Hello,

We build site-handling equipment and sell it from our catalogue to glazing contractors and hire firms. Their crews still carry heavy panes with four or five people. We want a battery-powered, walk-behind vacuum glass lifting robot with which one operator fetches a pane, drives it to the opening and holds it there while fitters fix it. We expect to sell 150 a year.

It must carry 600 kg close in, and 300 kg at least 650 mm further out, with a margin of 1.5 against tipping forward. The middle of a 300 kg pane must reach 2.9 m above the ground. Panes stand in racks or lie flat. The operator must be able to turn them from tall to wide format, swing them 70° to either side and trim them 80 mm sideways.

EN 13155 applies, including its rules for building sites. A loss of power must drop neither the pane nor the lifting gear, and the load must still come down under control.

Parked, with the load gear drawn in and lowered, the machine may be 2,800 mm long. It must pass a 1.4 m gate and weigh no more than 1,400 kg for transport. It works in rain and on soft ground, does 3.5 km/h empty and climbs short, firm 5 % ramps with a pane on. We want 24 V, with 3,500 W installed for travel and lifting, and an overnight charge from a 230 V socket. Please use the wheel that we stock: 410 x 165 mm, foam filled, five M12 studs on a 140 mm circle, 94 mm spigot.

We are steel fabricators. There is no budget for casting patterns or press dies, and two fitters assemble each machine. Our works cost should stay below €16,000.

Regards

## Design

## A pane hung ahead of the wheels

The governing case is forward tipping with the lifting gear level. In the layout below, the glass then lies 1,157 mm ahead of the front axle, or 1,907 mm with the reach out.

- Close in: 600 × 1.157 = 694 kg·m; with the margin, 1,041.
- Far out: 300 × 1.907 = 572 kg·m; with the margin, 858.

The two cases are close, so one set of ballast serves both.

## Choices that shape the machine

| Question | Taken | Alternative, and why it loses |
|---|---|---|
| Stability | Rear ballast | Front legs set on the ground help only at a standstill, and the pane must also be driven to the opening |
| Lifting | Pivoted telescopic boom | An upright mast gives height, but needs a second slide for the 650 mm |
| Power | One pump, four cylinders | An electric actuator for each move needs four motors and gearboxes, which works against the cost aim |
| Tilt | Cylinder, rocker and link | A cylinder straight on the head loses its lever at the ends of a 180° sweep |
| Grip | Six 300 mm cups | Four hold only 1.6 times the pane |
| Steering | Hand tiller | Power steering adds a motor and control to the cost |

## Ballast behind, drive in front

The wheelbase is 1,470 mm. Two 200 mm thick steel blocks flank the rear beam, each 150,400 mm² × 200 mm × 7.85 g/cm³ = 236 kg. They give 472 × 1.195 m = 564 kg·m about the front axle. A 77 kg keel weight fills the space between the mast plates. The whole machine gives an estimated 1,060 kg·m with the boom in and 870 with it out. If weighing shows less, the blocks must grow.

With 600 kg on, about 1,940 kg rests on the front axle. Two tyres would carry 970 kg each on soft ground; dual wheels halve that. The bought transaxle is rated for 2,500 kg. Its 500 N·m peak gives 500/0.205 = 2.4 kN at the tyres. A 5 % ramp with 2.5 % rolling resistance asks 2,185 × 9.81 × 0.075 = 1.6 kN. That exceeds the continuous 1.0 kN, so ramps must be short.

The rear wheels sit close together under a kingpin in two taper roller bearings, with 80° of lock each way. Hand-swung outriggers end in casters 15 mm off the floor. They catch a lean without lifting the drive wheels over a threshold.

## Boom: one pivot, one slide

The boom turns on a 40 mm pin, 1,185 mm up, from -25° to +55°. An 80 mm cylinder at 16 MPa pushes 80 kN. With the boom level its lever is 390 mm, which gives 31 kN·m. The pane asks 600 × 9.81 × 2.412 m = 14.2 kN·m, and boom and head about 5 more.

A 90 × 130 × 6 tube slides in a 120 × 160 × 8 one. At full 750 mm stroke, 403 mm of overlap remain. About 8.4 kN·m at the front pads, over a section modulus of 84,000 mm³, is 101 MPa. The telescope's 60 mm cylinder is relieved at 8 MPa, or 22.6 kN, against up to 8.5 kN of pad drag and, with a 300 kg pane, about 4.4 kN of slope.

## Five moves at the head

- **Tilt** covers 180°, for standing and flat panes. With the boom raised and the pane nearly upright, its cylinder pulls 60 kN on a 109 mm lever: 6.5 kN·m. Pane and head ask 4.5 + 0.7.
- **Side shift** is 100 mm on two 40 mm rods.
- **Swivel** is by hand, 80° each way, with a sprung plunger in one of five holes.
- **Rotation** uses a slewing ring and a worm gearbox with a brake motor, which together give 600 N·m at the cup frame. A 600 kg pane gripped 100 mm off centre asks 589, and a 1 s ramp up to 220 more. Together that is just past the 800 N·m peak, so the controller's ramps must be made longer.
- **Cup stems** spring back 10 mm, to take up unevenness.

## Keeping hold of the glass

At -75 kPa a 300 mm cup presses with 5.3 kN. With a friction of 0.45 it holds 2.4 kN in shear. Six hold 14.3 kN against a weight of 5.9: 2.4 times. Twice the weight asks a friction of 11.8/31.8 = 0.37, which wet glass may not give. That must be tested before release; if it fails, the frame needs more cups, with ballast to match, as a sling doesn't replace their double hold.

Two circuits each feed a triangle of cups, with their own pump, reserve tank and latching valve. If one fails, the other's lone cup carries 2.25 kN, so a centred 600 kg pane only just stays up, and only if the friction reaches 2.25/5.3 = 0.42. Twice the load is held only up to 315 kg, and up to less on wet glass. A heavier pane needs a safety sling on building sites. Before release the machine must get that sling, and the cup frame anchor points for it, with their strength worked out and their weight ahead of the axle balanced by more ballast. A plain loop over both edges of the pane slips round as the glass drops, so how the sling bears the lower edge, in tall and wide format, has to be worked out too. The model still lacks the sling, its anchor points and the ballast to balance them.

Holding valves lock the load cylinders. A pull knob on the right side lowers the boom through an orifice without power.

## What a fabricator makes at 150 a year

| Pieces | Material | Process, and what it asks |
|---|---|---|
| Chassis, boom and head plates | S355 | Cut from plate, welded, then bored in line |
| Boom, frame and outrigger tubes | S355 hollow section | Sawn, drilled in a jig; sleeves and pad shims take up tolerance |
| Ballast | S235 | Cut from thick plate; simple outlines |
| Hood and lids | DC01, 2 mm | Folded, straight bends only |
| Pivot bosses, kingpin | S355 | Turned |
| Pivot pins | 42CrMo4 | Turned, hardened, ground |
| Bushes | Phosphor bronze | Turned |
| Slide pads | Acetal | Milled from sheet, set with shims |
| Rear hubs | C45 | Turned, drilled |

No metal piece needs a pattern or a press die. Cylinders, power pack, transaxle, slewing ring, cups, tiller head and all electrics but one driver board are bought.

## Current, oil and air

Two 12 V, 120 Ah batteries feed a 1,500 W traction motor and a 2,000 W pump motor through a 200 A fuse. The pump gives 5 L/min, so a full lift stroke of 2.5 L takes 30 s. Six oil hoses run down behind the boxes beside the mast and through the bulkheads. Two drag chains carry oil, vacuum and cables to the moving nose. End switches stop rotation at 180° each way, before the vacuum tubes wind up.

## Assembly and service

Weldments are bored and coated first. Steering, wheels, ballast and outriggers follow, then the equipment shelf, the boom, the head and the cup frame. The hood and the box lids go on last. Two fitters need a hoist for the 236 kg blocks and the boom; whether they can keep up with 150 machines a year isn't shown until the hours are worked out.

Both batteries slide out through a hatch on the right, once the outrigger there is swung out. Tank drains open through the floor, and the main pivots have grease nipples.

## Check against the order

| Target | Verdict |
|---|---|
| 600 kg, margin 1.5 | To be tested: 1,060/694 = 1.53 by estimate, but barely 1.50 with a 40 mm thick pane |
| 300 kg, 650 mm further out | Reach met: 750 mm. Margin to be tested: 870/572 = 1.52 by estimate, but barely 1.50 with a 40 mm thick pane |
| Pane middle at 2.9 m | Met: 3.25 m |
| Racked and flat panes, tall to wide | Angles met: 180° tilt, 360° rotation. Flat panes near the floor not shown: with the reach in, their middle is only 415 mm ahead of the front axle, and the tyres take 205 of that. Which sizes and loads clear them with the reach out must be worked out |
| Swing 70°, trim 80 mm | Met: 80° each way, locked in 40° steps; 100 mm |
| EN 13155 on sites | Missed above 315 kg, or less on wet glass, as sling and anchor points are still lacking; the rest to be tested |
| Power loss | Valves and tanks provided; to be tested |
| 2,800 mm parked | Met: 2,788 mm, tiller upright, boom 17° down |
| 1.4 m gate | Met: about 1,255 mm, outriggers folded |
| 1,400 kg | Missed: about 1,585 kg estimated |
| 3.5 km/h empty | Met: 4.2 km/h |
| 5 % ramp | To be tested: within the peak torque, above the continuous one |
| Rain, soft ground | To be tested |
| 24 V, 3,500 W | Met: 1,500 + 2,000 W |
| Overnight charge | 120 Ah / 15 A = 8 h plus finishing charge; to be tested |
| Stocked wheel | Met, on all six |
| Works cost | Not costed; hand steering, one pump and plate work serve it, but parts and hours must be added up against €16,000 before release |

The excess mass is ballast that I keep on purpose. Taking 185 kg off the blocks would cut the margin to (1,060 - 185 × 1.195)/694 = 1.2. So one block must come off for transport and travel separately, which leaves 1,585 - 236 = 1,349 kg. The buyer has yet to say whether that will do, and only 51 kg remains for the anchor points and any added ballast that stays on. With that block off, the margin would be only (1,060 - 236 × 1.195)/694 = 1.1. A plunger switch in the mast plate behind each block therefore breaks the grip command while a block is off. The valves latch, so both must be released before the block comes off: one left in grip sounds the alarm, but would still take hold of a pane pressed on its cups. That hazard is open: the switches must also be wired to block raising, extension, tilting up and travel while a valve is in grip.

The outrigger arm is the most stressed tube. A caster that lifts the whole side takes an estimated 8.2 kN, or about 255 MPa at the lock-pin hole, against a yield of 355. The 90 mm casters have no stated rating yet, and must be chosen for that load. Steering effort, meant to stay under 200 N, also needs a test.

design.py (build123d, millimetres) builds the pieces and their assembly, and ends with product, the parts list, where each made piece names the folder of its shop programs. Part 1 of 5:

FILE: design.py
"""Walk-behind vacuum glazing robot, 600 kg: x to its right, y forward, z up, origin on the floor under the kingpin."""

from math import acos, asin, atan2, cos, degrees, dist, hypot, pi, radians, sin, tan

from build123d import *


# ---------------------------------------------------------------- sizes

CLEAR = {4: 4.5, 5: 5.5, 6: 6.6, 8: 9, 10: 11, 12: 13.5, 16: 17.5}  # clearance holes
PLAY, GRIP, LEAD_IN = 0.06, 0.08, 0.5  # off a running pin, on a pressed bush, chamfer of a bore
SEAT_GRIP, HUB_GRIP = 0.015, 0.05  # off an M7 bearing seat, and off a P7 one for a cup that turns under its load

# Wheels
TYRE_D, TYRE_W, TREADS, RIM_D, BEAD_D, DISC_T = 410, 165, 44, 262, 232, 5
AXLE_Z, WHEELBASE = TYRE_D / 2, 1470
INNER_X, OUTER_X, REAR_X = 360, 545, 125
STUD_CIRCLE, STUDS, SPIGOT_D = 140, 5, 94  # five-stud hub, 5 x M12 on 140
FLANGE_D, FLANGE_T = 180, 12
SPACER_L = OUTER_X - INNER_X - DISC_T

# Chassis
BODY_X, SIDE_T, SPINE_X, SPINE_T, DECK_T, WRAP_T, WRAP_R = 260, 8, 60, 15, 10, 6, 10
INSIDE_X, GAP_X = BODY_X - SIDE_T, SPINE_X - SPINE_T
BELLY_Z, FLOOR_Z, SILL_Z, BEAM_Z, DECK_Z = 110, 120, 150, 440, 625
FLOOR_T, SPINE_SHOULDER = 6, (490, 615)
TAIL_Y, DECK_END_Y, SILL_Y, FLOOR_Y, FLOOR_END_Y = -70, 245, 390, 590, 1230
BULKHEAD_Y, BULKHEAD_LEAN, BULKHEAD_T = 575, 14, 16
HOSE_SLOT, HOSE_SLOT_AT = (130, 34), (145, 513)  # in the bulkhead: from the middle, and up its slope
MAST_BACK = [(245, DECK_Z), (182, 955), (122, 1140), (128, 1195), (170, 1250)]
MAST_FRONT = [MAST_BACK[-1], (255, 1245), (385, 900), (425, 615), (445, 565)]
HAUNCH = [(SILL_Y + 5, SILL_Z), (250, BEAM_Z + DECK_T)]
WEIGHT_Y, WEIGHT_BOLTS, WEIGHT_EDGE = (560, 424), [(252, 538), (-30, 538)], 2  # the flame-cut edges are dressed by hand
KEEL_YS, KEEL_GAP = (50, 320, 560), 3  # its tail, its shoulder behind the cables and its nose
BALLAST_SWITCH_AT, BALLAST_SWITCH_SINK = (425, 548), 1  # in each spine plate; only its plunger reaches the counterweight
HOOD_START, HOOD_PANELS = (445, 650), ((585, 0), (210, 8), (205, 18), (270, 33))  # length and slope of each
HOOD_T, HOOD_R, HOOD_SKIRT, HOOD_FACET, HOOD_RISE, HOOD_NOTCH = 2, 3, 38, 62, 43, (124, 240)
HOOD_SCREWS, HOOD_SCREW_DROP = ((0, 80), (0, 555), (2, 180)), 24  # panel, and how far along it
NOSE_DROP, NOSE_T, INLET_AT, EARTH_X = 160, 6, (110, -50), 165
SADDLE_X, SADDLE_RISE, SADDLE_BOLT_Y, PAD_T = 205, 52, 56, 20
AXLE_TUBE_D, HALF_SHAFT_D, AXLE_NOTCH = 80, 50, 44
TANK_X, TANK_Y, DRAIN_D = 168, 652, 60
TANK_BOLT_Z, TANK_BOLT_YS = 418, (-103, -23)  # from the tank's axis: behind it on the right, ahead of it on the left

# Equipment under the hood
BATTERY, BATTERY_X, BATTERY_YS, BATTERY_PLAY = (410, 110, 286), 15, (781, 905), 3  # front-terminal cases, +-2
BATTERY_MIDDLE, BATTERY_BACK = sum(BATTERY_YS) / 2, BATTERY_X - BATTERY[0] / 2
BATTERY_STOP, CLAMP_T, CLAMP_Z, CLAMP_ROD = (200, 200, 10), 8, 260, 450
TRAY_H, TRAY_RIM = 10, 12
MEMBER_H, MEMBER_T, MEMBER_HORN, MEMBER_SNIPE = 130, 10, 60, 8  # the cross member between the outriggers
HATCH_Y, HATCH_Z, HATCH_LAP, HATCH_T = (718, 968), (FLOOR_Z, 412), 20, 3  # both batteries slide straight out to the right
HATCH_SCREWS = [(HATCH_Y[0] - 10, 150), (HATCH_Y[0] - 10, 385), (HATCH_Y[1] + 10, 385), (HATCH_Y[1] + 10, 240)]
ISOLATOR_AT, REMOTE_AT, LOWERING_AT = (1075, 535), (1165, 480), (735, 580)
SHELF_Y, SHELF_L, SHELF_Z, SHELF_T = 1115, 620, 412, 8
LEDGE_Y, LEDGE_L, LEDGE_W, LEDGE_T = 1200, 450, 30, 10
SHELF_SLOT, SHELF_SLOT_Y, LEAD_PORT, LEAD_PORT_D = (300, 22, 10), 1270, (200, 1012), 30  # the plus lead has a port of its own
SHELF_VENTS = [(150, 150, -115), (100, 110, 140)]  # width, length, place under the power pack
SHELF_SCREWS = [(x, y) for x in (-233, 233) for y in (1062, 1405)]
UNITS = {  # place on the shelf, screw size, screws
    "Power pack": ((42, 925), 8, [(0, -92), (0, 92)]),
    "Valve block": ((0, 1118), 8, [(-60, -49), (60, 49)]),
    "Main contactor": ((175, 828), 6, [(-42, 0), (42, 0)]),
    "Rotator controller": ((0, 1217), 6, [(-42, 0), (42, 0)]),
    "Fuse box": ((200, 1122), 6, [(0, -41), (0, 41)]),
    "Load limiter": ((-200, 1122), 6, [(0, -41), (0, 41)]),
    "Traction controller": ((112, 1345), 6, [(-82, -48), (82, 48), (-82, 48), (82, -48)]),
    "Charger": ((-112, 1345), 6, [(-92, -40), (92, 40), (-92, 40), (92, -40)]),
}
PUMP_SPOTS, PUMP_SCREWS, UNIT_FOOT = [(-130, 1215), (130, 1215)], [(-20, -30), (-20, 30)], 5

# Boxes beside the mast
BOX_Y, BOX_Z, BOX_L, BOX_H, BOX_D, BOX_T, BOX_LIP, LID_T = 260, 820, 276, 240, 168, 5, 26, 2
BOX_SCREWS = [(y, z) for y in (-10, 85) for z in (-100, 100)]
BOX_PORT, BOX_PORT_D, AERIAL_AT = (85, 0), 44, (-90, 75)
GASKET_T, GASKET_SQUEEZE, GASKET_W, GASKET_R, WELD_GAP = 3, 1, 20, 3, 0.2
GASKET, GASKET_WINDOW = (BOX_L - 2 * (BOX_LIP - GASKET_W), BOX_H), (BOX_L - 2 * BOX_LIP, BOX_H - GASKET_W)
LID_Z = BOX_D + GASKET_T - GASKET_SQUEEZE
LID_SCREWS = [(y, z) for y in (-122, 122) for z in (-100, 100)]
THROTTLE_XS, THROTTLE_SCREWS, THROTTLE = (24, 64, 104, 144), [(-11, -22), (11, 22)], (36, 70, 30)
WALL_SCREWS = [(x, z) for x in (50, 100) for z in (-45, 45)]
BOARD, BOARD_Y, BOARD_T, STANDOFF_D, STANDOFF_L = (170, 150), -25, 1.6, 7.1, 12
BOARD_HOLES = [*((x, y) for x in (-79, 0, 79) for y in (-69, 69)), (-79, -25), (79, -25)]
SOCKETS = {"receiver": (-39, -67), "stop": (-8, -53), "panel": (17, -53), "vacuum A": (22, -67), "vacuum B": (57, -67),
           "valves": (-39, 67), "coils": (24, 67), "pumps": (57, 67), "supply": (68, -38)}
PANEL = {"Stop button": [(-70, 60)], "Key switch": [(0, 60)], "Alarm": [(70, 60)],
         "Vacuum gauge": [(-72, -40), (0, -40)], "Battery meter": [(72, -40)]}
PANEL_HOLE = 22.5  # for 22 mm panel devices

# Outriggers
TUBE, TUBE_WALL, TUBE_R = 60, 4, 8
RIGGER_X, RIGGER_Y, RIGGER_L, RIGGER_MITRE = 315, 1040, 580, 13
RIGGER_WALL = 6  # a caster that lifts the whole side with the rated pane takes 8.2 kN: 260 MPa in the arm, 180 in the cross member
LUG_T, LUG_GAP, RIGGER_LOCK, CLEVIS_Y = 10, 62, 42, 56
RIGGER_TAIL = RIGGER_X - BODY_X - LUG_T
CASTER_AT, CASTER_PAD, CASTER_D, CASTER_TRAIL, CASTER_H = 545, (80, 70, 12), 90, 30, 110
CASTER_CLEAR = 15  # the casters catch a lean, and leave the drive wheels their grip over a threshold
RIGGER_Z = CASTER_CLEAR + CASTER_H + CASTER_PAD[2] + TUBE / 2

# Steering
LOCK_ANGLE, FOLD_ANGLE = 80, 65
HOUSING_D, HOUSING_Z, TAPER, SEAL_W = 86, (425, 627), (45, 75, 20), 8  # 32009 taper roller bearings
KING_D, FOOT_Z, FOOT_T, FOOT_BORE, KING_THREAD = 60, 629, 40, 40, 35
KING_FOOT_D, KING_FOOT_ZS, SHOULDER_R = 75, (160, 260), 1
BEARING_ZS = (HOUSING_Z[0] + SEAL_W + 1, HOUSING_Z[1] - SEAL_W - TAPER[2])
HUB_TAPERS, HUB_BEARING_XS = ((40, 68, 19), (30, 55, 17)), (75, 154)  # 32008 and 32006 back to back, and their cones' back faces
CROSS_D, HUB_X, HUB_BARREL_D, HUB_NOSE_D, AXLE_NUT = 50, (66, 166), 84, 68, (25, 38, 10)  # one wheel bears the whole axle, 8.5 kN, and 2.4 kN sideways: 150 MPa
STOP_BLOCK, STOP_R = (20, 18, 25), 60
TILLER_PIVOT, COLUMN, COLUMN_WALL, COLUMN_TAIL, COLUMN_L, KNEE_BOSS_D = (-145, 850), 40, 3, 33, 432, 28  # set back, so that the boom's tail passes at every lock
COLUMN_R, COLUMN_BEVEL, SPRING_SLEEVE = 6, 24, (12, 1.5)
TILLER_STOP_D, SPRING_LUG, SPRING_FOOT, HEAD_SCREWS = 16, (-38, -10), (-77, 682), (15, 40)
STOP_LEVERS = (28, -34)  # where the column meets its stops, upright and folded
DRIVE_ANGLES, SWITCH_R, SWITCH_D, SWITCH_GAP = (12, 55), 40, 12, 2  # the machine drives only with the tiller between these angles
VANE_RS, VANE_T = (18, 48), 5
CLIP_AT, CLIP_ANGLE, CLIP_SCREWS, CLIP_T, TILLER_CABLE_D = (-70, 762), 50, (-11, 11), 1, 8

# Boom: u along it from the pivot, v square to it
PIVOT, BOOM_ANGLE, BOOM_RANGE, STROKE = (215, 1185), -14.5, (-25, 55), 750
BOOM_V, OUTER, INNER, BOOM_WALL, BOOM_R = 170, (120, 160), (90, 130), 8, 12
INNER_WALL, EYE_PLAY = 6, 6  # the play takes up the tolerance of the rolled tubes
OUTER_U, INNER_U = (-131, 1285), (132, 1412)
DOUBLER_T, HEEL_T, COLLAR, COLLAR_T = 10, 15, (144, 220), 15
HEEL_X = OUTER[0] / 2 + DOUBLER_T
BOOM_TOP, BOOM_BOTTOM = BOOM_V + OUTER[1] / 2, BOOM_V - OUTER[1] / 2
END_CAP = [(OUTER_U[0] - 4, BOOM_TOP), (-185, 210), (-162, BOOM_BOTTOM)]
DOUBLER_END, EYE_BAR, EYE_BAR_D = 490, (362, 300), 30
LIFT_EYE, LIFT_BASE, LIFT_STROKE = (390, 10), (660, 215), 500
REACH_US = (100, 1380)  # the telescope cylinder's pins
HOSE_PORTS, SENSOR_PORT, HOSE_PORT_D, BANJO_ANGLE = [(-25, 112), (25, 112)], (0, 70), 28, 50  # (x, u) under its valve
SHIM_T = 1  # shims of 0.5 to 2 set each pad to 0.2 of play
PAD, PAD_SCREWS, PAD_SINK, FRONT_PAD_U, REAR_PAD_U = (80, 64, 5.8), (-18, 18), 1.5, 1245, 185
PAD_LIP, PAD_PLAY, PAD_STOP = 6, 0.2, (12, 5)
PAD_KEEPER_T, PAD_KEEPER_GAP, PAD_KEEPER_SCREWS = 8, 2, [(-61, 45), (-28, 88), (28, 88), (61, 45)]
PAD_KEEPER_TOE = (63, 20, 34)  # its legs narrow to this x between these heights, for the chain brackets
PAD_EDGE, INSERT_D, INSERT_HEAD, TRAY_SLEEVE = 1, 9, 11, (18, 4)
TRAY_U, TRAY_X, TRAY_V, TRAY_T, TRAY_R, TRAY_BOLT = (222, 1140), 152, (102, 182), 4, 5, (245, 160)
CHAIN_X, CHAIN_W, CHAIN_H, CHAIN_CHEEK, CHAIN_PITCH = 109, 68, 36, 6, 45
CHAIN_START, CHAIN_SCREWS = (960, TRAY_V[0] + TRAY_T + CHAIN_H / 2), (-16, 16)
CHAIN_RUNS = (((10, 0), (9, 20), (2, 0), (15, 1.9)), ((10, 0), (11, 16), (2, 0), (16, 2.9)))  # left and right: links, and the turn at each
CLAMP_US, CLAMP_WAYS, CLAMP_H = (275, 1085), (-27, -12, 12, 27), 24
BOSS_D, BUSH, BUSH_FLANGE, SMALL_BUSH, END_PLAY = 66, (40, 48, 15), (58, 2.8), (30, 36, 20), 0.5
KEEPER, KEEPER_SCREWS, KEEPER_DEPTH = (64, 22, 6), (-21, 21), 6

# Nose and tilt linkage: (y, z) from the tilt pin
TILT_AT, TILT_RANGE, TILT_STROKE = (1830, 840), (-135, 45), 380  # the stroke's ends stop the head, with link and cross plate still clear
NOSE_X, NOSE_PLATE_T, PACKER_T = 55, 12, 10
NOSE_OUT = NOSE_X + NOSE_PLATE_T
TRUNNION, TRUNNION_SCREWS, ROCKER_AT, NOSE_CLAMP = (-198, 415), 52, (-170, 60), (-140, 240)
CRANK, ROCKER_L, LINK_L, LINK_BOW, LINK_T, ROCKER_T, CRANK_T = (100, 75), 340, 295, 68, SMALL_BUSH[2], 12, 35
LINK_INSIDE, LINK_OUTSIDE, ROCKER_BOSS_D, ROCKER_BUSH_L, LINK_TIE_D = 19, 103, 50, 25, 25
LINK_X = CRANK_T / 2 + END_PLAY
ROCKER_X = LINK_X + LINK_T + END_PLAY
ROCKER_TIP, CRANK_R, CRANK_SCREW_ANGLE = 31, 32, 135

# Head: side shift, swivel and rotator but for their outline
EAR_X, HEAD_T, CROSS_Y, CROSS_T, HEAD_H, END_X = 73, 15, 140, 25, 95, 115
RAIL_Y, RAIL_Z, SHIFT, CARRIAGE_X, CARRIAGE_H, CARRIAGE_L = 205, 58, 50, 42, 93, 38
SHIFT_SCREWS, ROD_KEEPER_W, SHIFT_THREAD = [(y, z) for y in (-27, 27) for z in (-27, 27)], 72, 16
SHIFT_D, SHIFT_NOSE, SHIFT_PASS = 58, (36, 1.5), 61  # the barrel rides on the carriage, so that the swivelled frame never meets it
ROD_SLEEVE, SLEEVE_NIPPLE = (60, 5), 20
SWIVEL_Y, SWIVEL_ANGLE, SWIVEL_LOCK, SECTOR_R, YOKE_L = 335, 80, 100, 125, 215
PLUNGER_D, PLUNGER_STROKE, PLUNGER_SCREWS, POST = 20, 35, (-26, 26), (50, 20, 20)
YOKE_Z = CARRIAGE_H - BUSH_FLANGE[1] - END_PLAY - HEAD_T
POST_Y, BRIDGE_Z = SECTOR_R + 3 + POST[1] / 2, YOKE_Z + HEAD_T + POST[2]
ROTOR_Z, ROTOR_T, RING_D, RING_H, RACE_D, RACE_STEP = 895, 12, 280, 45, 222, 5
OUTER_BOLTS, INNER_BOLTS, RING_BOLTS = 252, 196, 8
DOWEL_D, DOWEL_L, PILOT_D, PILOT_H = 8, 20, 50, 4  # they set the centre distance of the gears
MODULE, PINION_TEETH, RING_TEETH, PINION_W, PINION_D, GEARBOX_L, GEARBOX_SCREWS = 3, 17, 55, 35, 25, 103, 85
PINION_OFF = MODULE * (RING_TEETH - PINION_TEETH) / 2
PINION_AT = ((PINION_OFF**2 - (ROTOR_Z - TILT_AT[1]) ** 2) ** 0.5, TILT_AT[1] - ROTOR_Z)
OUTER_SEAT, OUTER_SEAT_DEPTH, INNER_SEAT, INNER_SEAT_DEPTH = (110, 190), 3, (79, 112), 2  # radii: both seats of the slewing ring are milled in after welding
SEAT_CLAMPS = [(-55, 0), (55, 0)]  # they hold the frame on the mill
WORM_X, ROTOR_PORT, ROTOR_PORT_D = -63, (-20, 54), 30
ROTOR_Y, ROTOR_TOP = TILT_AT[0] + SWIVEL_Y + YOKE_L, ROTOR_T + OUTER_SEAT_DEPTH

# Cup frame
FRAME_PLATE, FRAME_PORT_D = (360, 400, 10), 44
FRAME_Y = ROTOR_Y + ROTOR_T + RING_H + FRAME_PLATE[2]
RAIL_X, BAR_X, ROW, CUP_X, RUNG_Z, RUNG, SLEEVE = 150, 480, 625, 345, 445, 50, 70
CUP_D, CUP_TRAVEL, CUP_PORT, STEM_D, GUIDE_D, GUIDE_SCREWS, GUIDE_T, GUIDE_L = 300, 10, 54, 20, 38, 50, 6, 38
CUP_BACK, CUP_SEAT_T, SPRING_SEAT, SPRING_D, SPRING_WIRE = 26, 4, 8, 28, 2.5
STEM_COLLAR, STEM_FLATS = (38, 6), 32
MANIFOLD, MANIFOLD_SCREWS = (110, 30, 24), (-47, 47)

# Pins: diameter, and the width of what they pass through
KEPT_PINS = {"Boom pin": (40, 2 * (HEEL_X + HEEL_T)), "Lift pin": (40, 2 * HEEL_X),
             "Rocker pin": (30, 2 * NOSE_OUT), "Swivel pin": (40, 2 * (CARRIAGE_H + HEAD_T)),
             "Shift rod": (40, 2 * (END_X + HEAD_T))}
HEADED_PINS = {"Base pin": (40, 2 * SPINE_X), "Rear reach pin": (25, 2 * (HEEL_X + HEEL_T)),
               "Front reach pin": (25, 2 * NOSE_OUT), "Rod pin": (30, 2 * (ROCKER_X + ROCKER_T)),
               "Crank pin": (30, 2 * (LINK_X + LINK_T)), "Hinge pin": (20, LUG_GAP + 2 * LUG_T)}
CIRCLIPS = {20: (19, 1.2), 25: (23.9, 1.2), 30: (28.6, 1.5), 40: (37.5, 1.75)}  # DIN 471: groove, thickness
PIN_HEAD, LOCK_D, CENTRE_DEPTH = 4, 12, 4
# Spare length for the tolerance of the welded plates and tubes; behind a circlip, shim washers take up what is left of it
PIN_SPARE = {"Boom pin": 5, "Lift pin": 5, "Base pin": 5, "Rear reach pin": 5, "Front reach pin": 5, "Rod pin": 2, "Crank pin": 2, "Hinge pin": 2}
SHIM_WASHERS, FORK_SHIM = {20: 28, 25: 35, 30: 42, 40: 50}, 1.5  # DIN 988; each side of the mast, in the boom's fork
PIN_FLATS = {"Rod pin": 2 * ROCKER_X + 1.5 * ROCKER_T, "Crank pin": LINK_X + LINK_T}  # from the head to the set screw
PIN_FLAT, SET_SCREW = (8, 1.5), (6, 16)

# ---------------------------------------------------------------- sketches and places

X, Y, Z = Vector(1, 0, 0), Vector(0, 1, 0), Vector(0, 0, 1)
SIDES = (-1, 1)
UP = (Align.CENTER, Align.CENTER, Align.MIN)


def polar(r, angle, about=(0, 0)):
    return about[0] + r * cos(radians(angle)), about[1] + r * sin(radians(angle))


def turned(point, angle, about=(0, 0)):
    return polar(hypot(*point), degrees(atan2(point[1], point[0])) + angle, about)


def heading(a, b):
    return degrees(atan2(b[1] - a[1], b[0] - a[0]))


def ring_of(d, count, start=0, about=(0, 0)):
    return [polar(d / 2, start + 360 * k / count, about) for k in range(count)]


def closed(arcs, plane=Plane.XY):
    """A face from (start, middle, end) arcs and (point,) corners, joined by straight lines."""
    with BuildSketch(plane) as sketch:
        with BuildLine():
            for arc, following in zip(arcs, arcs[1:] + arcs[:1]):
                if len(arc) == 3:
                    ThreePointArc(*arc)
                if dist(arc[-1], following[0]) > 1e-6:
                    Line(arc[-1], following[0])
        make_face()
    return sketch.sketch


def outline(corners, plane=Plane.XY):
    """A polygon of (x, y) corners; (x, y, r) rounds that corner."""
    arcs = []
    for before, corner, after in zip(corners[-1:] + corners, corners, corners[1:] + corners[:1]):
        if len(corner) == 2 or not corner[2]:
            arcs.append([corner[:2]])
            continue
        a, b, r = heading(corner, before), heading(corner, after), corner[2]
        half = ((b - a + 180) % 360 - 180) / 2
        run = r / tan(radians(abs(half)))
        arcs.append([polar(run, a, corner), polar(hypot(run, r) - r, a + half, corner), polar(run, b, corner)])
    return closed(arcs, plane)


def belt(wheels, plane=Plane.XY):
    """The outline that a belt takes anticlockwise round (x, y, r) circles; r 0 is a corner, r below 0 a hollow."""
    normals = [heading(a, b) - 90 + degrees(asin((a[2] - b[2]) / dist(a[:2], b[:2]))) for a, b in zip(wheels, wheels[1:] + wheels[:1])]
    arcs = []
    for (x, y, r), start, end in zip(wheels, normals[-1:] + normals, normals):
        sweep = (end - start) % 360 if r > 0 else -((start - end) % 360)
        arcs.append([polar(r, start + sweep * f, (x, y)) for f in (0, 0.5, 1)] if r else [(x, y)])
    return closed(arcs, plane)


def rectangle(w, h, r=0, at=(0, 0), plane=Plane.XY):
    return outline([(at[0] + i * w / 2, at[1] + j * h / 2, r) for i, j in ((-1, -1), (1, -1), (1, 1), (-1, 1))], plane)


def shifted(line, by):
    """An open line of corners, moved to its left."""
    ways = [heading(a, b) for a, b in zip(line, line[1:])]
    turns = [(a, (b - a + 180) % 360 - 180) for a, b in zip(ways[:1] + ways, ways + ways[-1:])]
    return [polar(by / cos(radians(turn / 2)), way + turn / 2 + 90, p) for p, (way, turn) in zip(line, turns)]


def folded(line, t, r):
    """The section in XZ of a sheet t thick that lies on the left of the line, bent at inside radius r."""
    lefts = [(heading(b, c) - heading(a, b)) % 360 < 180 for a, b, c in zip(line, line[1:], line[2:])]
    under = zip(line, [0, *(r + t * left for left in lefts), 0])
    over = zip(shifted(line, t), [0, *(r + t * (not left) for left in lefts), 0])
    return outline([(*p, q) for p, q in under] + [(*p, q) for p, q in over][::-1], Plane.XZ)


def box_section(w, h, wall, r, plane=Plane.XY):
    with BuildSketch(plane) as sketch:
        RectangleRounded(w, h, r)
        RectangleRounded(w - 2 * wall, h - 2 * wall, r - wall, mode=Mode.SUBTRACT)
    return sketch.sketch


def aim(point, way, across=None):
    """The place whose Z points that way."""
    way = Vector(way).normalized()
    return Plane(origin=point, x_dir=across or (Y if abs(way.X) > 0.9 else X - way * way.X), z_dir=way).location


def holes(d, spots, depth=None):
    with Locations(*spots):
        Hole(d / 2, depth)


def bores(d, spots, top):
    """Fitted holes, with a lead-in at the top face."""
    with Locations(*[(*spot, top) for spot in spots]):
        CounterSinkHole(d / 2, d / 2 + LEAD_IN, counter_sink_angle=90)


def peg(d, length, point=(0, 0, 0), way=Z, mode=Mode.ADD):
    with Locations(aim(point, way)):
        Cylinder(d / 2, length, align=UP, mode=mode)


def socket(d, depth, point=(0, 0, 0), way=Z):
    peg(d, depth, point, way, Mode.SUBTRACT)


def block(w, l, h, point=(0, 0, 0), r=0, mode=Mode.ADD):
    extrude(rectangle(w, l, r, point[:2], Plane.XY.offset(point[2])), h, dir=Z, mode=mode)


def spin(profile, mode=Mode.ADD):
    """Revolves (radius, z) corners about Z."""
    revolve(outline(profile, Plane.XZ), Axis.Z, mode=mode)


def groove(d, low, high):
    spin([(d / 2, low), (d, low), (d, high), (d / 2, high)], Mode.SUBTRACT)


def centre_hole(z, way=1):
    spin([(0, z), (CENTRE_DEPTH * tan(radians(30)), z), (0, z + way * CENTRE_DEPTH)], Mode.SUBTRACT)


def sleeve_profile(bore, d, length, c=LEAD_IN):
    a, b = bore / 2, d / 2
    return [(a + c, 0), (b - c, 0), (b, c), (b, length - c), (b - c, length), (a + c, length), (a, length - c), (a, c)]


def on_boom(u, v):
    return turned((u, v), BOOM_ANGLE, PIVOT)


def on_nose(point):
    return TILT_AT[0] + point[0], TILT_AT[1] + point[1]


def keeper_screws(centre, d, angle):
    """Where a pin's keeper is screwed on, on the side that the angle points to."""
    return [turned((d / 2 - KEEPER_DEPTH + KEEPER[1] / 2, s), angle, centre) for s in KEEPER_SCREWS]


def stop_face(side, r):
    """A point, r out, on the ear that meets a stop block lying toward -Y after 80 degrees of swing."""
    return turned((side * STOP_BLOCK[0] / 2, -r), side * LOCK_ANGLE)


HOOD_LINE = [HOOD_START]
for length, slope in HOOD_PANELS:
    HOOD_LINE.append(polar(length, -slope, HOOD_LINE[-1]))
HOOD_X = BODY_X + HOOD_T
HOOD_SECTION = [(HOOD_X, -HOOD_SKIRT), (HOOD_X, 0), (HOOD_X - HOOD_FACET, HOOD_RISE),
                (HOOD_FACET - HOOD_X, HOOD_RISE), (-HOOD_X, 0), (-HOOD_X, -HOOD_SKIRT)]
HOOD_SPOTS = [turned((along, -HOOD_SCREW_DROP), -HOOD_PANELS[k][1], HOOD_LINE[k]) for k, along in HOOD_SCREWS]
NOSE_FOOT = turned((0, -NOSE_DROP), -HOOD_PANELS[-1][1], HOOD_LINE[-1])
BOX_SECTION = [(BOX_L / 2 - BOX_LIP, BOX_D), (BOX_L / 2, BOX_D), (BOX_L / 2, 0), (-BOX_L / 2, 0), (-BOX_L / 2, BOX_D), (BOX_LIP - BOX_L / 2, BOX_D)][::-1]
LID_X = BOX_H / 2 + 2 * LID_T
LID_SECTION = [(LID_X, 1), (LID_X, LID_Z + LID_T), (-LID_X, LID_Z + LID_T), (-LID_X, 1)]
TRAY_SECTION = [(OUTER[0] / 2, TRAY_V[0]), (TRAY_X, TRAY_V[0]), (TRAY_X, TRAY_V[1])]
KEEPER_ANGLES = {"Boom pin": -60, "Lift pin": 90, "Rocker pin": -135, "Swivel pin": 90}
REACH_PIN_ON_NOSE = tuple(a - b for a, b in zip(on_boom(REACH_US[1], BOOM_V), TILT_AT))
SPAN = dist(ROCKER_AT, CRANK)
KNUCKLE = polar(ROCKER_L, heading(ROCKER_AT, CRANK) + degrees(acos((ROCKER_L**2 + SPAN**2 - LINK_L**2) / (2 * ROCKER_L * SPAN))), ROCKER_AT)
LINK_TIE = (LINK_L / 2, -LINK_BOW)
LIFT_LENGTH = dist(LIFT_BASE, on_boom(*LIFT_EYE))
LIFT_CLOSED = dist(LIFT_BASE, turned(LIFT_EYE, BOOM_RANGE[0], PIVOT))  # the closed cylinder stops the boom above the hood
TILT_LENGTH, TILT_CLOSED = dist(TRUNNION, KNUCKLE), 98
TILLER_STOPS = [turned(((COLUMN + TILLER_STOP_D) / 2, lever), angle, TILLER_PIVOT) for lever, angle in zip(STOP_LEVERS, (0, FOLD_ANGLE))]
SPRING_TOP = (TILLER_PIVOT[0] + SPRING_LUG[0], TILLER_PIVOT[1] + SPRING_LUG[1])
SWITCH_AT = polar(SWITCH_R, sum(DRIVE_ANGLES) / 2 - 90, TILLER_PIVOT)


# ---------------------------------------------------------------- chassis: plates lie in XY, seen from the right


def make_side_plate(hatch=False):
    top = shifted(HOOD_LINE, -5)
    back = (BULKHEAD_Y - (top[0][1] - SILL_Z) * tan(radians(BULKHEAD_LEAN)), top[0][1])
    with BuildPart() as p:
        extrude(outline([(SILL_Y + 65, BELLY_Z), (WHEELBASE - AXLE_NOTCH, BELLY_Z), *[(WHEELBASE + s * AXLE_NOTCH, AXLE_Z + AXLE_NOTCH, 30) for s in SIDES],
                         (WHEELBASE + AXLE_NOTCH, BELLY_Z), (NOSE_FOOT[0] - 25, BELLY_Z, 20), NOSE_FOOT, *top[:0:-1], back,
                         (BULKHEAD_Y, SILL_Z), (SILL_Y + 100, SILL_Z)]), SIDE_T, dir=Z)
        holes(6, HOOD_SPOTS)
        holes(CLEAR[10], [(TANK_Y + SIDES[hatch] * y, TANK_BOLT_Z) for y in TANK_BOLT_YS])
        if hatch:
            block(HATCH_Y[1] - HATCH_Y[0], HATCH_Z[1] - HATCH_Z[0], SIDE_T, (sum(HATCH_Y) / 2, sum(HATCH_Z) / 2, 0), 5, Mode.SUBTRACT)
            holes(6, HATCH_SCREWS)
            holes(PANEL_HOLE, [ISOLATOR_AT, LOWERING_AT])
    return p.part


def make_battery_hatch():
    """Notched for the outrigger's clevis."""
    back, front, low, high = HATCH_Y[0] - HATCH_LAP, HATCH_Y[1] + HATCH_LAP, BELLY_Z, HATCH_Z[1] + HATCH_LAP
    notch = (RIGGER_Y - CLEVIS_Y - 2, RIGGER_Z + LUG_GAP / 2 + LUG_T + 10)
    with BuildPart() as p:
        extrude(outline([(back, low, 8), (notch[0], low, 3), (*notch, 2), (front, notch[1], 3), (front, high, 8), (back, high, 8)]), HATCH_T, dir=Z)
        holes(CLEAR[6], HATCH_SCREWS)
    return p.part


def make_cross_member():
    """Ties both outriggers' clevises together across the floor; its horns reach up to the ledges."""
    top = SHELF_Z - LEDGE_T
    half = [(INSIDE_X - MEMBER_SNIPE, FLOOR_Z), (INSIDE_X, FLOOR_Z + MEMBER_SNIPE), (INSIDE_X, top), (INSIDE_X - LEDGE_W, top), (INSIDE_X - MEMBER_HORN, FLOOR_Z + MEMBER_H, 40)]
    with BuildPart() as p:
        extrude(outline(half + [(-x, y, *r) for x, y, *r in half[::-1]]), MEMBER_T, dir=Z)
    return p.part


def make_floor_plate():
    with BuildPart() as p:
        extrude(rectangle(2 * INSIDE_X, FLOOR_END_Y - FLOOR_Y, at=(0, (FLOOR_Y + FLOOR_END_Y) / 2)), FLOOR_T, dir=Z)
        holes(DRAIN_D, [(s * TANK_X, TANK_Y) for s in SIDES])  # the tanks' drain cocks are reached from below
    return p.part


def make_sill():
    half = [(180, SILL_Y), (INSIDE_X, SILL_Y + 65), (INSIDE_X, FLOOR_Y)]
    with BuildPart() as p:
        extrude(outline(half + [(-x, y) for x, y in half[::-1]]), SILL_Z - BELLY_Z, dir=Z)
    return p.part


def make_spine_plate():
    """Rear beam, mast and the lift cylinder's lug in one plate."""
    crest = [(*c, (WRAP_R + WRAP_T) * (c != MAST_BACK[-1])) for c in MAST_FRONT[-2:0:-1] + MAST_BACK[:0:-1]]
    with BuildPart() as p:
        extrude(outline([(TAIL_Y + DECK_T, BEAM_Z + DECK_T), *HAUNCH[::-1], (FLOOR_Y, SILL_Z), (FLOOR_Y, FLOOR_Z), (LIFT_BASE[0] + 50, FLOOR_Z),
                         (LIFT_BASE[0] + 50, LIFT_BASE[1] + 48, 45), (FLOOR_Y, LIFT_BASE[1] + 48, 25), (*SPINE_SHOULDER, 10), *crest,
                         MAST_BACK[0], (MAST_BACK[0][0], DECK_Z - DECK_T), (TAIL_Y + DECK_T, DECK_Z - DECK_T)]), SPINE_T, dir=Z)
        holes(BOSS_D + 0.4, [PIVOT])
        holes(BOX_PORT_D, [(BOX_Y + BOX_PORT[0], BOX_Z)])
        holes(16, WEIGHT_BOLTS)
        holes(SWITCH_D, [BALLAST_SWITCH_AT])
        holes(8, [(BOX_Y + y, BOX_Z + z) for y, z in BOX_SCREWS])
        bores(40, [LIFT_BASE], SPINE_T)
    return p.part


def make_deck_plate():
    with BuildPart() as p:
        extrude(rectangle(2 * SPINE_X, DECK_END_Y - TAIL_Y, at=(0, (TAIL_Y + DECK_END_Y) / 2)), DECK_T, dir=Z)
        holes(HOUSING_D + 0.4, [(0, 0)])
    return p.part


def make_tail_plate():
    with BuildPart() as p:
        extrude(rectangle(2 * SPINE_X, DECK_Z - BEAM_Z - 2 * DECK_T), DECK_T, dir=Z)
    return p.part


def make_haunch_plate():
    with BuildPart() as p:
        extrude(rectangle(2 * GAP_X, dist(*HAUNCH) - 10), WRAP_T, dir=Z)
    return p.part


def wrapper_port(line, k, along):
    """A cable port in the k-th face of a mast wrapper."""
    way = heading(line[k + 1], line[k])
    x, z = polar(along, way + 180, line[k])
    return aim((x, 0, z), (sin(radians(way)), 0, -cos(radians(way))), Y)


BACK_PORT, FRONT_PORT, WRAP_PORT_D = wrapper_port(MAST_BACK, 0, 55), wrapper_port(MAST_FRONT, 1, 250), 44


def make_mast_back():
    with BuildPart() as p:
        extrude(folded(MAST_BACK[::-1], WRAP_T, WRAP_R), GAP_X, both=True)
        holes(WRAP_PORT_D, [BACK_PORT], 20)
    return p.part


MAST_FRONT_LINE = [polar(WRAP_T - 0.9, heading(*MAST_FRONT[:2]), MAST_FRONT[0]), *MAST_FRONT[1:]][::-1]


def make_mast_front():
    with BuildPart() as p:
        extrude(folded(MAST_FRONT_LINE, WRAP_T, WRAP_R), GAP_X, both=True)
        holes(WRAP_PORT_D, [FRONT_PORT], 20)
    return p.part


def make_bulkhead():
    stretch, drop = 1 / cos(radians(BULKHEAD_LEAN)), SILL_Z - HOOD_START[1] + 8
    with BuildPart() as p:
        extrude(outline([(SPINE_X, 0), (INSIDE_X, 0), (INSIDE_X, (7 - drop) * stretch), (HOOD_X - HOOD_FACET, (HOOD_RISE - drop) * stretch),
                         (SPINE_X, (HOOD_RISE - drop) * stretch)]), BULKHEAD_T, dir=Z)
        extrude(rectangle(*HOSE_SLOT, 15, HOSE_SLOT_AT), BULKHEAD_T, dir=Z, mode=Mode.SUBTRACT)
    return p.part


def make_nose_plate():
    half = [(INSIDE_X, -NOSE_DROP), (INSIDE_X, 3), (HOOD_X - HOOD_FACET, HOOD_RISE - 5)]
    with BuildPart() as p:
        extrude(outline(half + [(-x, y) for x, y in half[::-1]]), NOSE_T, dir=Z)
        holes(PANEL_HOLE, [INLET_AT])
        holes(6, [(EARTH_X, INLET_AT[1])])
    return p.part


def make_axle_pad():
    with BuildPart() as p:
        extrude(rectangle(2 * (INSIDE_X - SADDLE_X), 160), PAD_T, dir=Z)
        holes(12, [(0, s * SADDLE_BOLT_Y) for s in SIDES])
    return p.part


def make_ledge():
    with BuildPart() as p:
        extrude(rectangle(LEDGE_W, LEDGE_L), LEDGE_T, dir=Z)
        holes(8, [(x - INSIDE_X + LEDGE_W / 2, y - LEDGE_Y) for x, y in SHELF_SCREWS if x > 0])
    return p.part


def make_battery_tray():
    """Guides the batteries in from the hatch, toward which it is open."""
    inside, back, mouth = (BATTERY_YS[1] - BATTERY_YS[0] + BATTERY[1]) / 2 + BATTERY_PLAY, BATTERY_BACK - BATTERY_STOP[2], BATTERY_BACK + BATTERY[0]
    half = [(back, inside, 3), (mouth - 30, inside), (mouth, inside + TRAY_RIM / 2), (mouth, inside + TRAY_RIM), (back - TRAY_RIM, inside + TRAY_RIM, 10)]
    with BuildPart() as p:
        extrude(outline(half + [(x, -y, *r) for x, y, *r in half[::-1]]), TRAY_H, dir=Z)
    return p.part


def make_battery_stop():
    with BuildPart() as p:
        extrude(rectangle(*BATTERY_STOP[:2], 3, (0, FLOOR_Z + BATTERY_STOP[1] / 2)), BATTERY_STOP[2], dir=Z)
        holes(8, [(0, CLAMP_Z)])
    return p.part


def make_battery_clamp():
    """One nut at the hatch draws both batteries against their stop."""
    with BuildPart() as p:
        extrude(rectangle(BATTERY_STOP[0], 40, 8), CLAMP_T, dir=Z)
        holes(CLEAR[8], [(0, 0)])
    return p.part


def make_shelf():
    with BuildPart() as p:
        extrude(rectangle(2 * INSIDE_X - 6, SHELF_L, 10, (0, SHELF_Y)), SHELF_T, dir=Z)
        extrude(rectangle(*SHELF_SLOT, (0, SHELF_SLOT_Y)), SHELF_T, dir=Z, mode=Mode.SUBTRACT)
        holes(LEAD_PORT_D, [LEAD_PORT])
        for w, l, x in SHELF_VENTS:
            block(w, l, SHELF_T, (x, UNITS["Power pack"][0][1], 0), 15, Mode.SUBTRACT)
        holes(CLEAR[8], SHELF_SCREWS)
        for (x, y), size, screws in [*UNITS.values(), *((spot, 6, PUMP_SCREWS) for spot in PUMP_SPOTS)]:
            holes(size, [(x + a, y + b) for a, b in screws])
    return p.part


def make_counterweight(edge=WEIGHT_EDGE):
    with BuildPart() as p:
        extrude(outline([(TAIL_Y, BEAM_Z, 6), (292, BEAM_Z, 50), (372, SILL_Z, 6), (WEIGHT_Y[0], SILL_Z, 6), (WEIGHT_Y[1], DECK_Z, 6), (TAIL_Y, DECK_Z, 6)]), BODY_X - SPINE_X, dir=Z)
        if edge:
            fillet(p.edges().filter_by(Plane.XY), edge)
        holes(CLEAR[16], WEIGHT_BOLTS)
    return p.part


def make_keel_weight():
    """Counterweight between the spine plates, in the rear beam and the foot of the mast."""
    (tail, shoulder, nose), (heel, knee) = KEEL_YS, shifted(HAUNCH, -WRAP_T - KEEL_GAP)
    low, high = BEAM_Z + DECK_T + KEEL_GAP, DECK_Z - DECK_T - KEEL_GAP
    with BuildPart() as p:
        extrude(outline([(tail, low, 6), (knee[0], low, 6), (heel[0], SILL_Z, 6), (nose, SILL_Z, 6), (nose, BEAM_Z, 30), (shoulder, BEAM_Z, 10),
                         (shoulder, high, 6), (tail, high, 6)]), 2 * GAP_X, dir=Z)
        holes(20, WEIGHT_BOLTS[:1])
    return p.part


def hood_mitres(k):
    """The angles at which the k-th hood panel meets its neighbours."""
    slopes = [HOOD_PANELS[0][1], *(slope for _, slope in HOOD_PANELS), HOOD_PANELS[-1][1]]
    return (slopes[k + 1] - slopes[k]) / 2, (slopes[k + 2] - slopes[k + 1]) / 2


def make_hood_panel(k):
    length, (back, front) = HOOD_PANELS[k][0], hood_mitres(k)
    with BuildPart() as p:
        extrude(folded(HOOD_SECTION, HOOD_T, HOOD_R), length + 20, both=True)
        split(bisect_by=Plane((0, 0, 0), z_dir=(0, *polar(1, back))))
        split(bisect_by=Plane((0, length, 0), z_dir=(0, *polar(-1, -front))))
        if spots := [aim((0, along, -HOOD_SCREW_DROP), X) for panel, along in HOOD_SCREWS if panel == k]:
            holes(CLEAR[6], spots)
        if k == 0:  # room for the lift cylinder
            extrude(rectangle(HOOD_NOTCH[0], 2 * HOOD_NOTCH[1], 50), HOOD_RISE + 5, dir=Z, mode=Mode.SUBTRACT)
    return p.part


def make_box():
    """Its back lies in XY; X runs forward on the machine."""
    with BuildPart() as p:
        extrude(folded(BOX_SECTION, BOX_T, BOX_T), BOX_H / 2, both=True)
        holes(BOX_PORT_D, [BOX_PORT], BOX_T + 1)
        holes(CLEAR[8], BOX_SCREWS, BOX_T + 1)
        holes(STANDOFF_D, [(BOARD_Y + x, y) for x, y in BOARD_HOLES], BOX_T + 1)
        holes(5, [(*spot, BOX_D) for spot in LID_SCREWS], BOX_T + 1)
        holes(5, [aim((-BOX_L / 2, b, x + a), X) for x in THROTTLE_XS for a, b in THROTTLE_SCREWS], BOX_T + 1)
        holes(CLEAR[5], [aim((BOX_L / 2, y, z), X) for z, y in WALL_SCREWS], BOX_T + 1)
        holes(PANEL_HOLE, [aim((BOX_L / 2, *AERIAL_AT), X)], BOX_T + 1)
    return p.part


def make_box_end():
    """Welded all round into the top and the bottom of a box."""
    wall, lip = BOX_T + WELD_GAP, BOX_L / 2 - BOX_LIP - WELD_GAP
    half = [(BOX_L / 2 - wall, wall, BOX_T), (BOX_L / 2 - wall, BOX_D - wall, BOX_T), (lip, BOX_D - wall), (lip, BOX_D)]
    with BuildPart() as p:
        extrude(outline(half + [(-x, y, *r) for x, y, *r in half[::-1]]), BOX_T, dir=Z)
    return p.part


def make_lid_gasket():
    """Closed-cell foam, which the lid squeezes by a third."""
    with BuildPart() as p:
        block(*GASKET, GASKET_T, r=GASKET_R)
        block(*GASKET_WINDOW, GASKET_T, r=GASKET_R, mode=Mode.SUBTRACT)
        holes(CLEAR[5], LID_SCREWS)
    return p.part


def make_lid(panel=False):
    """Its Y runs along the machine."""
    with BuildPart() as p:
        extrude(folded(LID_SECTION, LID_T, LID_T), BOX_L / 2, both=True)
        holes(CLEAR[5], [(z, y) for y, z in LID_SCREWS])
        if panel:
            holes(PANEL_HOLE, [(z, -y) for spots in PANEL.values() for y, z in spots])
    return p.part


def make_stop_block():
    with BuildPart() as p:
        Box(*STOP_BLOCK, align=UP)
    return p.part


# ---------------------------------------------------------------- outriggers: X runs out along the arm from its pivot


def make_clevis_back():
    with BuildPart() as p:
        extrude(rectangle(2 * CLEVIS_Y, LUG_GAP + 2 * LUG_T + 4, 2), LUG_T, dir=Z)
    return p.part


def make_clevis_lug():
    with BuildPart() as p:
        extrude(outline([(-RIGGER_TAIL, -CLEVIS_Y), (18, -CLEVIS_Y, 10), (RIGGER_LOCK + 16, -20, 10), (RIGGER_LOCK + 16, 30, 10), (0, CLEVIS_Y, 10), (-RIGGER_TAIL, CLEVIS_Y)]), LUG_T, dir=Z)
        holes(20, [(0, 0)])
        holes(LOCK_D, [(RIGGER_LOCK, 0), (0, -RIGGER_LOCK)])
    return p.part


def make_clevis_stop():
    with BuildPart() as p:
        Box(LUG_GAP, 14, RIGGER_TAIL - TUBE / 2, align=UP)
    return p.part


RIGGER_START = -RIGGER_TAIL + TUBE / 2 * tan(radians(RIGGER_MITRE))


def make_outrigger_arm():
    """The long corner of its mitred tail is the stop when it is swung out."""
    with BuildPart() as p:
        extrude(box_section(TUBE, TUBE, RIGGER_WALL, TUBE_R, Plane.YZ.offset(RIGGER_L)), RIGGER_L + TUBE, dir=-X)
        split(bisect_by=Plane((RIGGER_START, 0, 0), z_dir=(*polar(1, RIGGER_MITRE), 0)))
        holes(KNEE_BOSS_D + 0.2, [(0, 0)])
        holes(LOCK_D + 0.5, [(RIGGER_LOCK, 0)])
    return p.part


def make_arm_cap():
    with BuildPart() as p:
        extrude(rectangle(TUBE, TUBE, TUBE_R), 5, dir=Z)
    return p.part


def make_caster_pad():
    with BuildPart() as p:
        extrude(rectangle(*CASTER_PAD[:2], 5), CASTER_PAD[2], dir=Z)
        holes(12, [(0, 0)])
    return p.part


# ---------------------------------------------------------------- wheels and steering

SPACER_TUBE_Z = (FLANGE_T - 4, SPACER_L + DISC_T + 3)
SPACER_TUBE = sleeve_profile(80, SPIGOT_D - 0.2, SPACER_TUBE_Z[1] - SPACER_TUBE_Z[0], 1)


def make_spacer_tube():
    with BuildPart() as p:
        spin(SPACER_TUBE)
    return p.part


def make_inner_flange():
    with BuildPart() as p:
        Cylinder(FLANGE_D / 2, FLANGE_T, align=UP)
        holes(SPIGOT_D + 0.2, [(0, 0)])
        holes(CLEAR[12], ring_of(STUD_CIRCLE, STUDS))
    return p.part


def make_outer_flange():
    with BuildPart() as p:
        Cylinder(FLANGE_D / 2 + 2, FLANGE_T, align=UP)
        holes(SPIGOT_D + 0.2, [(0, 0)])
        holes(12, ring_of(STUD_CIRCLE, STUDS, 180))
        holes(26, ring_of(STUD_CIRCLE, STUDS))  # for the socket that tightens the inner wheel's nuts
    return p.part


HUB_FACE = REAR_X - DISC_T / 2
HUB_SEATS, HUB_FLANGE, HUB_SHOULDER = [(d - HUB_GRIP) / 2 for _, d, _ in HUB_TAPERS], 14, 3
HUB_CUP_XS = (HUB_BEARING_XS[0] + HUB_TAPERS[0][2], HUB_BEARING_XS[1] - HUB_TAPERS[1][2])
REAR_HUB = [(HUB_SEATS[0] + 0.5, HUB_X[0]), (HUB_BARREL_D / 2 - 1, HUB_X[0]), (HUB_BARREL_D / 2, HUB_X[0] + 1), (HUB_BARREL_D / 2, HUB_FACE - HUB_FLANGE),
            (FLANGE_D / 2 - 6, HUB_FACE - HUB_FLANGE), (FLANGE_D / 2 - 5, HUB_FACE - HUB_FLANGE + 1), (FLANGE_D / 2 - 5, HUB_FACE - 1), (FLANGE_D / 2 - 6, HUB_FACE),
            (SPIGOT_D / 2 - 0.1, HUB_FACE), (SPIGOT_D / 2 - 0.1, HUB_FACE + 6), (SPIGOT_D / 2 - 1.1, HUB_FACE + 7), (HUB_NOSE_D / 2, HUB_FACE + 7), (HUB_NOSE_D / 2, HUB_X[1] - 1), (HUB_NOSE_D / 2 - 1, HUB_X[1]),
            (HUB_SEATS[1] + 0.5, HUB_X[1]), (HUB_SEATS[1], HUB_X[1] - 0.5), (HUB_SEATS[1], HUB_CUP_XS[1]), (HUB_SEATS[1] - HUB_SHOULDER, HUB_CUP_XS[1]), (HUB_SEATS[1] - HUB_SHOULDER, HUB_FACE - HUB_FLANGE),
            (HUB_SEATS[0] - HUB_SHOULDER, HUB_CUP_XS[0]), (HUB_SEATS[0], HUB_CUP_XS[0]), (HUB_SEATS[0], HUB_X[0] + 0.5)]


def make_rear_hub():
    with BuildPart() as p:
        spin(REAR_HUB)
        holes(12, ring_of(STUD_CIRCLE, STUDS))
    return p.part


AXLE_THREAD, JOURNAL_RS = (HUB_BEARING_XS[1] - 2, HUB_BEARING_XS[1] + AXLE_NUT[2] + 4), [d / 2 for d, _, _ in HUB_TAPERS]
AXLE_RELIEF = (AXLE_NUT[0] - 2.3, AXLE_THREAD[0], AXLE_THREAD[0] + 3.5)

AXLE_END = [(CROSS_D / 2, HUB_BEARING_XS[0] - 1), (CROSS_D / 2 - 1, HUB_BEARING_XS[0]), (JOURNAL_RS[0], HUB_BEARING_XS[0], SHOULDER_R), (JOURNAL_RS[0], HUB_CUP_XS[0] + 2),
            (JOURNAL_RS[1], HUB_CUP_XS[1] - 6), (JOURNAL_RS[1], AXLE_THREAD[0] - 1), (JOURNAL_RS[1] - 1, AXLE_THREAD[0]),
            (AXLE_NUT[0] / 2, AXLE_THREAD[0]), (AXLE_NUT[0] / 2, AXLE_THREAD[1] - 1.5), (AXLE_NUT[0] / 2 - 1.5, AXLE_THREAD[1]), (0, AXLE_THREAD[1])]
CROSS_AXLE = [(r, -z, *rest) for r, z, *rest in AXLE_END[::-1]] + AXLE_END


def make_cross_axle():
    with BuildPart() as p:
        spin(CROSS_AXLE)
        for side in SIDES:
            groove(AXLE_RELIEF[0], side * AXLE_RELIEF[1], side * AXLE_RELIEF[2])
    return p.part


KING_TOP, KING_KEY = FOOT_Z + FOOT_T + 14, (12, 32, 5)
KING_RELIEF = (32.7, FOOT_Z + FOOT_T - 3, FOOT_Z + FOOT_T + 0.5)
KINGPIN = [(0, KING_FOOT_ZS[0]), (KING_FOOT_D / 2 - 2, KING_FOOT_ZS[0]), (KING_FOOT_D / 2, KING_FOOT_ZS[0] + 2), (KING_FOOT_D / 2, KING_FOOT_ZS[1]), (KING_D / 2, KING_FOOT_ZS[1] + 30),
           (KING_D / 2, BEARING_ZS[0] - 1), (KING_D / 2 - 2.5, BEARING_ZS[0]), (TAPER[0] / 2, BEARING_ZS[0], SHOULDER_R),
           (TAPER[0] / 2, FOOT_Z - 3), (TAPER[0] / 2 - 1, FOOT_Z - 2), (FOOT_BORE / 2 - 0.02, FOOT_Z - 2), (FOOT_BORE / 2 - 0.02, KING_RELIEF[1] - 1), (FOOT_BORE / 2 - 1, KING_RELIEF[1]),
           (KING_THREAD / 2, KING_RELIEF[1]), (KING_THREAD / 2, KING_TOP - 1), (KING_THREAD / 2 - 1, KING_TOP), (0, KING_TOP)]
KING_KEY_Z = FOOT_Z + KING_KEY[1] / 2 + 1


def keyseat(key, r, z):
    """A round-ended keyseat on the +X side of a shaft."""
    with BuildSketch(Plane.YZ.offset(r - key[2])) as sketch:
        with Locations((0, z)):
            SlotOverall(key[1], key[0], rotation=90)
    extrude(sketch.sketch, key[2] + 1, mode=Mode.SUBTRACT)


def make_kingpin():
    with BuildPart() as p:
        spin(KINGPIN)
        centre_hole(KING_TOP, -1)
        groove(*KING_RELIEF)
        holes(CROSS_D + 0.1, [aim((0, 0, AXLE_Z), X)])
        keyseat(KING_KEY, FOOT_BORE / 2, KING_KEY_Z)
    return p.part


KING_SEAT = (TAPER[1] - SEAT_GRIP) / 2
KINGPIN_HOUSING = [(KING_SEAT + 0.5, HOUSING_Z[0]), (HOUSING_D / 2 - 1, HOUSING_Z[0]), (HOUSING_D / 2, HOUSING_Z[0] + 1), (HOUSING_D / 2, HOUSING_Z[1] - 1), (HOUSING_D / 2 - 1, HOUSING_Z[1]),
                   (KING_SEAT + 0.5, HOUSING_Z[1]), (KING_SEAT, HOUSING_Z[1] - 0.5), (KING_SEAT, BEARING_ZS[1]), (34, BEARING_ZS[1]), (34, BEARING_ZS[0] + TAPER[2]),
                   (KING_SEAT, BEARING_ZS[0] + TAPER[2]), (KING_SEAT, HOUSING_Z[0] + 0.5)]


def make_kingpin_housing():
    with BuildPart() as p:
        spin(KINGPIN_HOUSING)
    return p.part


SEAL_RING = sleeve_profile(TAPER[0] + 0.1, KING_D, FOOT_Z - BEARING_ZS[1] - TAPER[2])


def make_seal_ring():
    with BuildPart() as p:
        spin(SEAL_RING)
    return p.part


FOOT_R, FOOT_KEYWAY = 48, FOOT_BORE / 2 + 3.3


def make_tiller_foot():
    """Its two ears meet the stop block at full lock."""
    tip, root = [(x, -y) for x, y in (stop_face(1, 70), stop_face(1, 40))]
    ear = [(46, -56, 8), (46, -24, 4), (tip[0], -24, 4), tip, root]
    with BuildPart() as p:
        extrude(outline(ear + [(-x, y, *r) for x, y, *r in ear[::-1]]), FOOT_T, dir=Z)
        Cylinder(FOOT_R, FOOT_T, align=UP)
        fillet(p.edges().filter_by(Axis.Z).filter_by(lambda e: abs(hypot(e.center().X, e.center().Y) - FOOT_R) < 0.01 and e.center().Y != 0), 2)
        bores(FOOT_BORE, [(0, 0)], FOOT_T)
        block(FOOT_KEYWAY, KING_KEY[0], FOOT_T, (FOOT_KEYWAY / 2, 0, 0), mode=Mode.SUBTRACT)
    return p.part


CLIP_SPOTS = [polar(s, CLIP_ANGLE, CLIP_AT) for s in CLIP_SCREWS]


def make_tiller_cheek(switch=False):
    """The left one carries the cable's clip, the right one the position switch."""
    top, (y, z) = FOOT_Z + FOOT_T, TILLER_PIVOT
    with BuildPart() as p:
        extrude(outline([(SPRING_FOOT[0] - 11, top, 8), (20, top), (20, top + 35, 20), (y + 52, z + 48, 18), (y - 15, z + 48, 25), (y - 27, z - 12, 30)]), LUG_T, dir=Z)
        holes(20, [TILLER_PIVOT])
        holes(TILLER_STOP_D + 0.2, TILLER_STOPS)
        holes(8.2, [SPRING_FOOT])
        if switch:
            holes(SWITCH_D, [SWITCH_AT])
        else:
            holes(4, CLIP_SPOTS)
    return p.part


def make_switch_vane():
    """On the column's tail: it stands before the switch only at the angles for driving."""
    half = (DRIVE_ANGLES[1] - DRIVE_ANGLES[0]) / 2
    with BuildPart() as p:
        extrude(closed([[polar(VANE_RS[1], k * half - 90) for k in (-1, 0, 1)], *[[polar(VANE_RS[0], k * half - 90)] for k in (1, -1)]]), VANE_T, dir=Z)
    return p.part


def make_tiller_stop():
    with BuildPart() as p:
        Cylinder(TILLER_STOP_D / 2, LUG_GAP + 2 * LUG_T, align=UP)
    return p.part


def make_tiller_column():
    with BuildPart() as p:
        extrude(box_section(COLUMN, COLUMN, COLUMN_WALL, COLUMN_R, Plane.XY.offset(COLUMN_L)), COLUMN_L + 2 * COLUMN_TAIL, dir=-Z)
        split(bisect_by=Plane((0, 0, -COLUMN_TAIL), z_dir=(0, *polar(1, 90 - COLUMN_BEVEL))))
        holes(KNEE_BOSS_D + 0.2, [aim((0, 0, 0), X)])
        holes(CLEAR[8], [aim((COLUMN / 2, 0, COLUMN_L - z), X) for z in HEAD_SCREWS], COLUMN_WALL + 1)
    return p.part


KNEE_BOSS = sleeve_profile(20, KNEE_BOSS_D, LUG_GAP - 1)


def make_knee_boss():
    """The pivot tube of the tiller, and of each outrigger."""
    with BuildPart() as p:
        spin(KNEE_BOSS)
    return p.part


def make_spring_lug():
    root = -COLUMN / 2 - SPRING_LUG[0]
    with BuildPart() as p:
        extrude(belt([(0, 0, 10), (root, -13, 0), (root, 22, 0)]), 5, dir=Z)
        holes(8.2, [(0, 0)])
    return p.part


SPRING_SLEEVE_L, TRAY_SLEEVE_L = LUG_GAP / 2 - 4.5, TRAY_X - TRAY_T - HEEL_X


def make_spring_sleeve():
    with BuildPart() as p:
        Cylinder(SPRING_SLEEVE[0] / 2, SPRING_SLEEVE_L, align=UP)
        holes(SPRING_SLEEVE[0] - 2 * SPRING_SLEEVE[1], [(0, 0)])
    return p.part


# ---------------------------------------------------------------- boom: plates in (u, v), tubes along Y


def make_outer_tube():
    with BuildPart() as p:
        extrude(box_section(*OUTER, BOOM_WALL, BOOM_R, Plane.XZ.offset(-OUTER_U[0])), OUTER_U[1] - OUTER_U[0], dir=Y)
        holes(25, [aim((0, REACH_US[0], 0), X)])
        holes(CLEAR[6], [aim((0, FRONT_PAD_U + u, 0), way) for u in PAD_SCREWS for way in (X, Z)])
        holes(HOSE_PORT_D, [(*spot, -OUTER[1] / 2) for spot in (*HOSE_PORTS, SENSOR_PORT)], BOOM_WALL + 1)
    return p.part


def make_inner_tube():
    with BuildPart() as p:
        extrude(box_section(*INNER, INNER_WALL, BOOM_R, Plane.XZ.offset(-INNER_U[0])), INNER_U[1] - INNER_U[0], dir=Y)
        holes(25, [aim((0, REACH_US[1], 0), X)])
        holes(6, [aim((0, REAR_PAD_U + u, 0), way) for u in PAD_SCREWS for way in (X, Z)])
    return p.part


def make_boom_cheek():
    """Doubles the tube's side, and carries the lifting eye above and the cylinder's lug below."""
    (u, v), low = LIFT_EYE, BOOM_BOTTOM + BOOM_R
    with BuildPart() as p:
        extrude(outline([END_CAP[2], (u - 95, BOOM_BOTTOM, 20), (u - 42, v - 48, 44), (u + 38, v - 48, 44), (DOUBLER_END, low, 20), (DOUBLER_END, 185, 10), (420, 215, 20),
                         (392, 336, 22), (345, 336, 22), (312, BOOM_TOP, 20), END_CAP[0], (*END_CAP[1], WRAP_R + WRAP_T)]), DOUBLER_T, dir=Z)
        holes(25, [(REACH_US[0], BOOM_V)])
        holes(EYE_BAR_D + 0.4, [EYE_BAR])
        holes(8, keeper_screws(LIFT_EYE, 40, KEEPER_ANGLES["Lift pin"]))
        holes(8, [TRAY_BOLT])
        bores(40, [LIFT_EYE], DOUBLER_T)
    return p.part


def make_heel_plate():
    with BuildPart() as p:
        extrude(outline([(-166, 200, 20), (-128, -66, 25), (-42, -132, 25), (105, -62, 40), (120, 80, 30), (150, 130, 20), (150, 200, 20)]), HEEL_T, dir=Z)
        holes(25, [(REACH_US[0], BOOM_V)])
        holes(8, keeper_screws((0, 0), 40, KEEPER_ANGLES["Boom pin"]))
        bores(40, [(0, 0)], HEEL_T)
    return p.part


def make_end_cap():
    with BuildPart() as p:
        extrude(folded(END_CAP, WRAP_T, WRAP_R), OUTER[0] / 2, both=True)
    return p.part
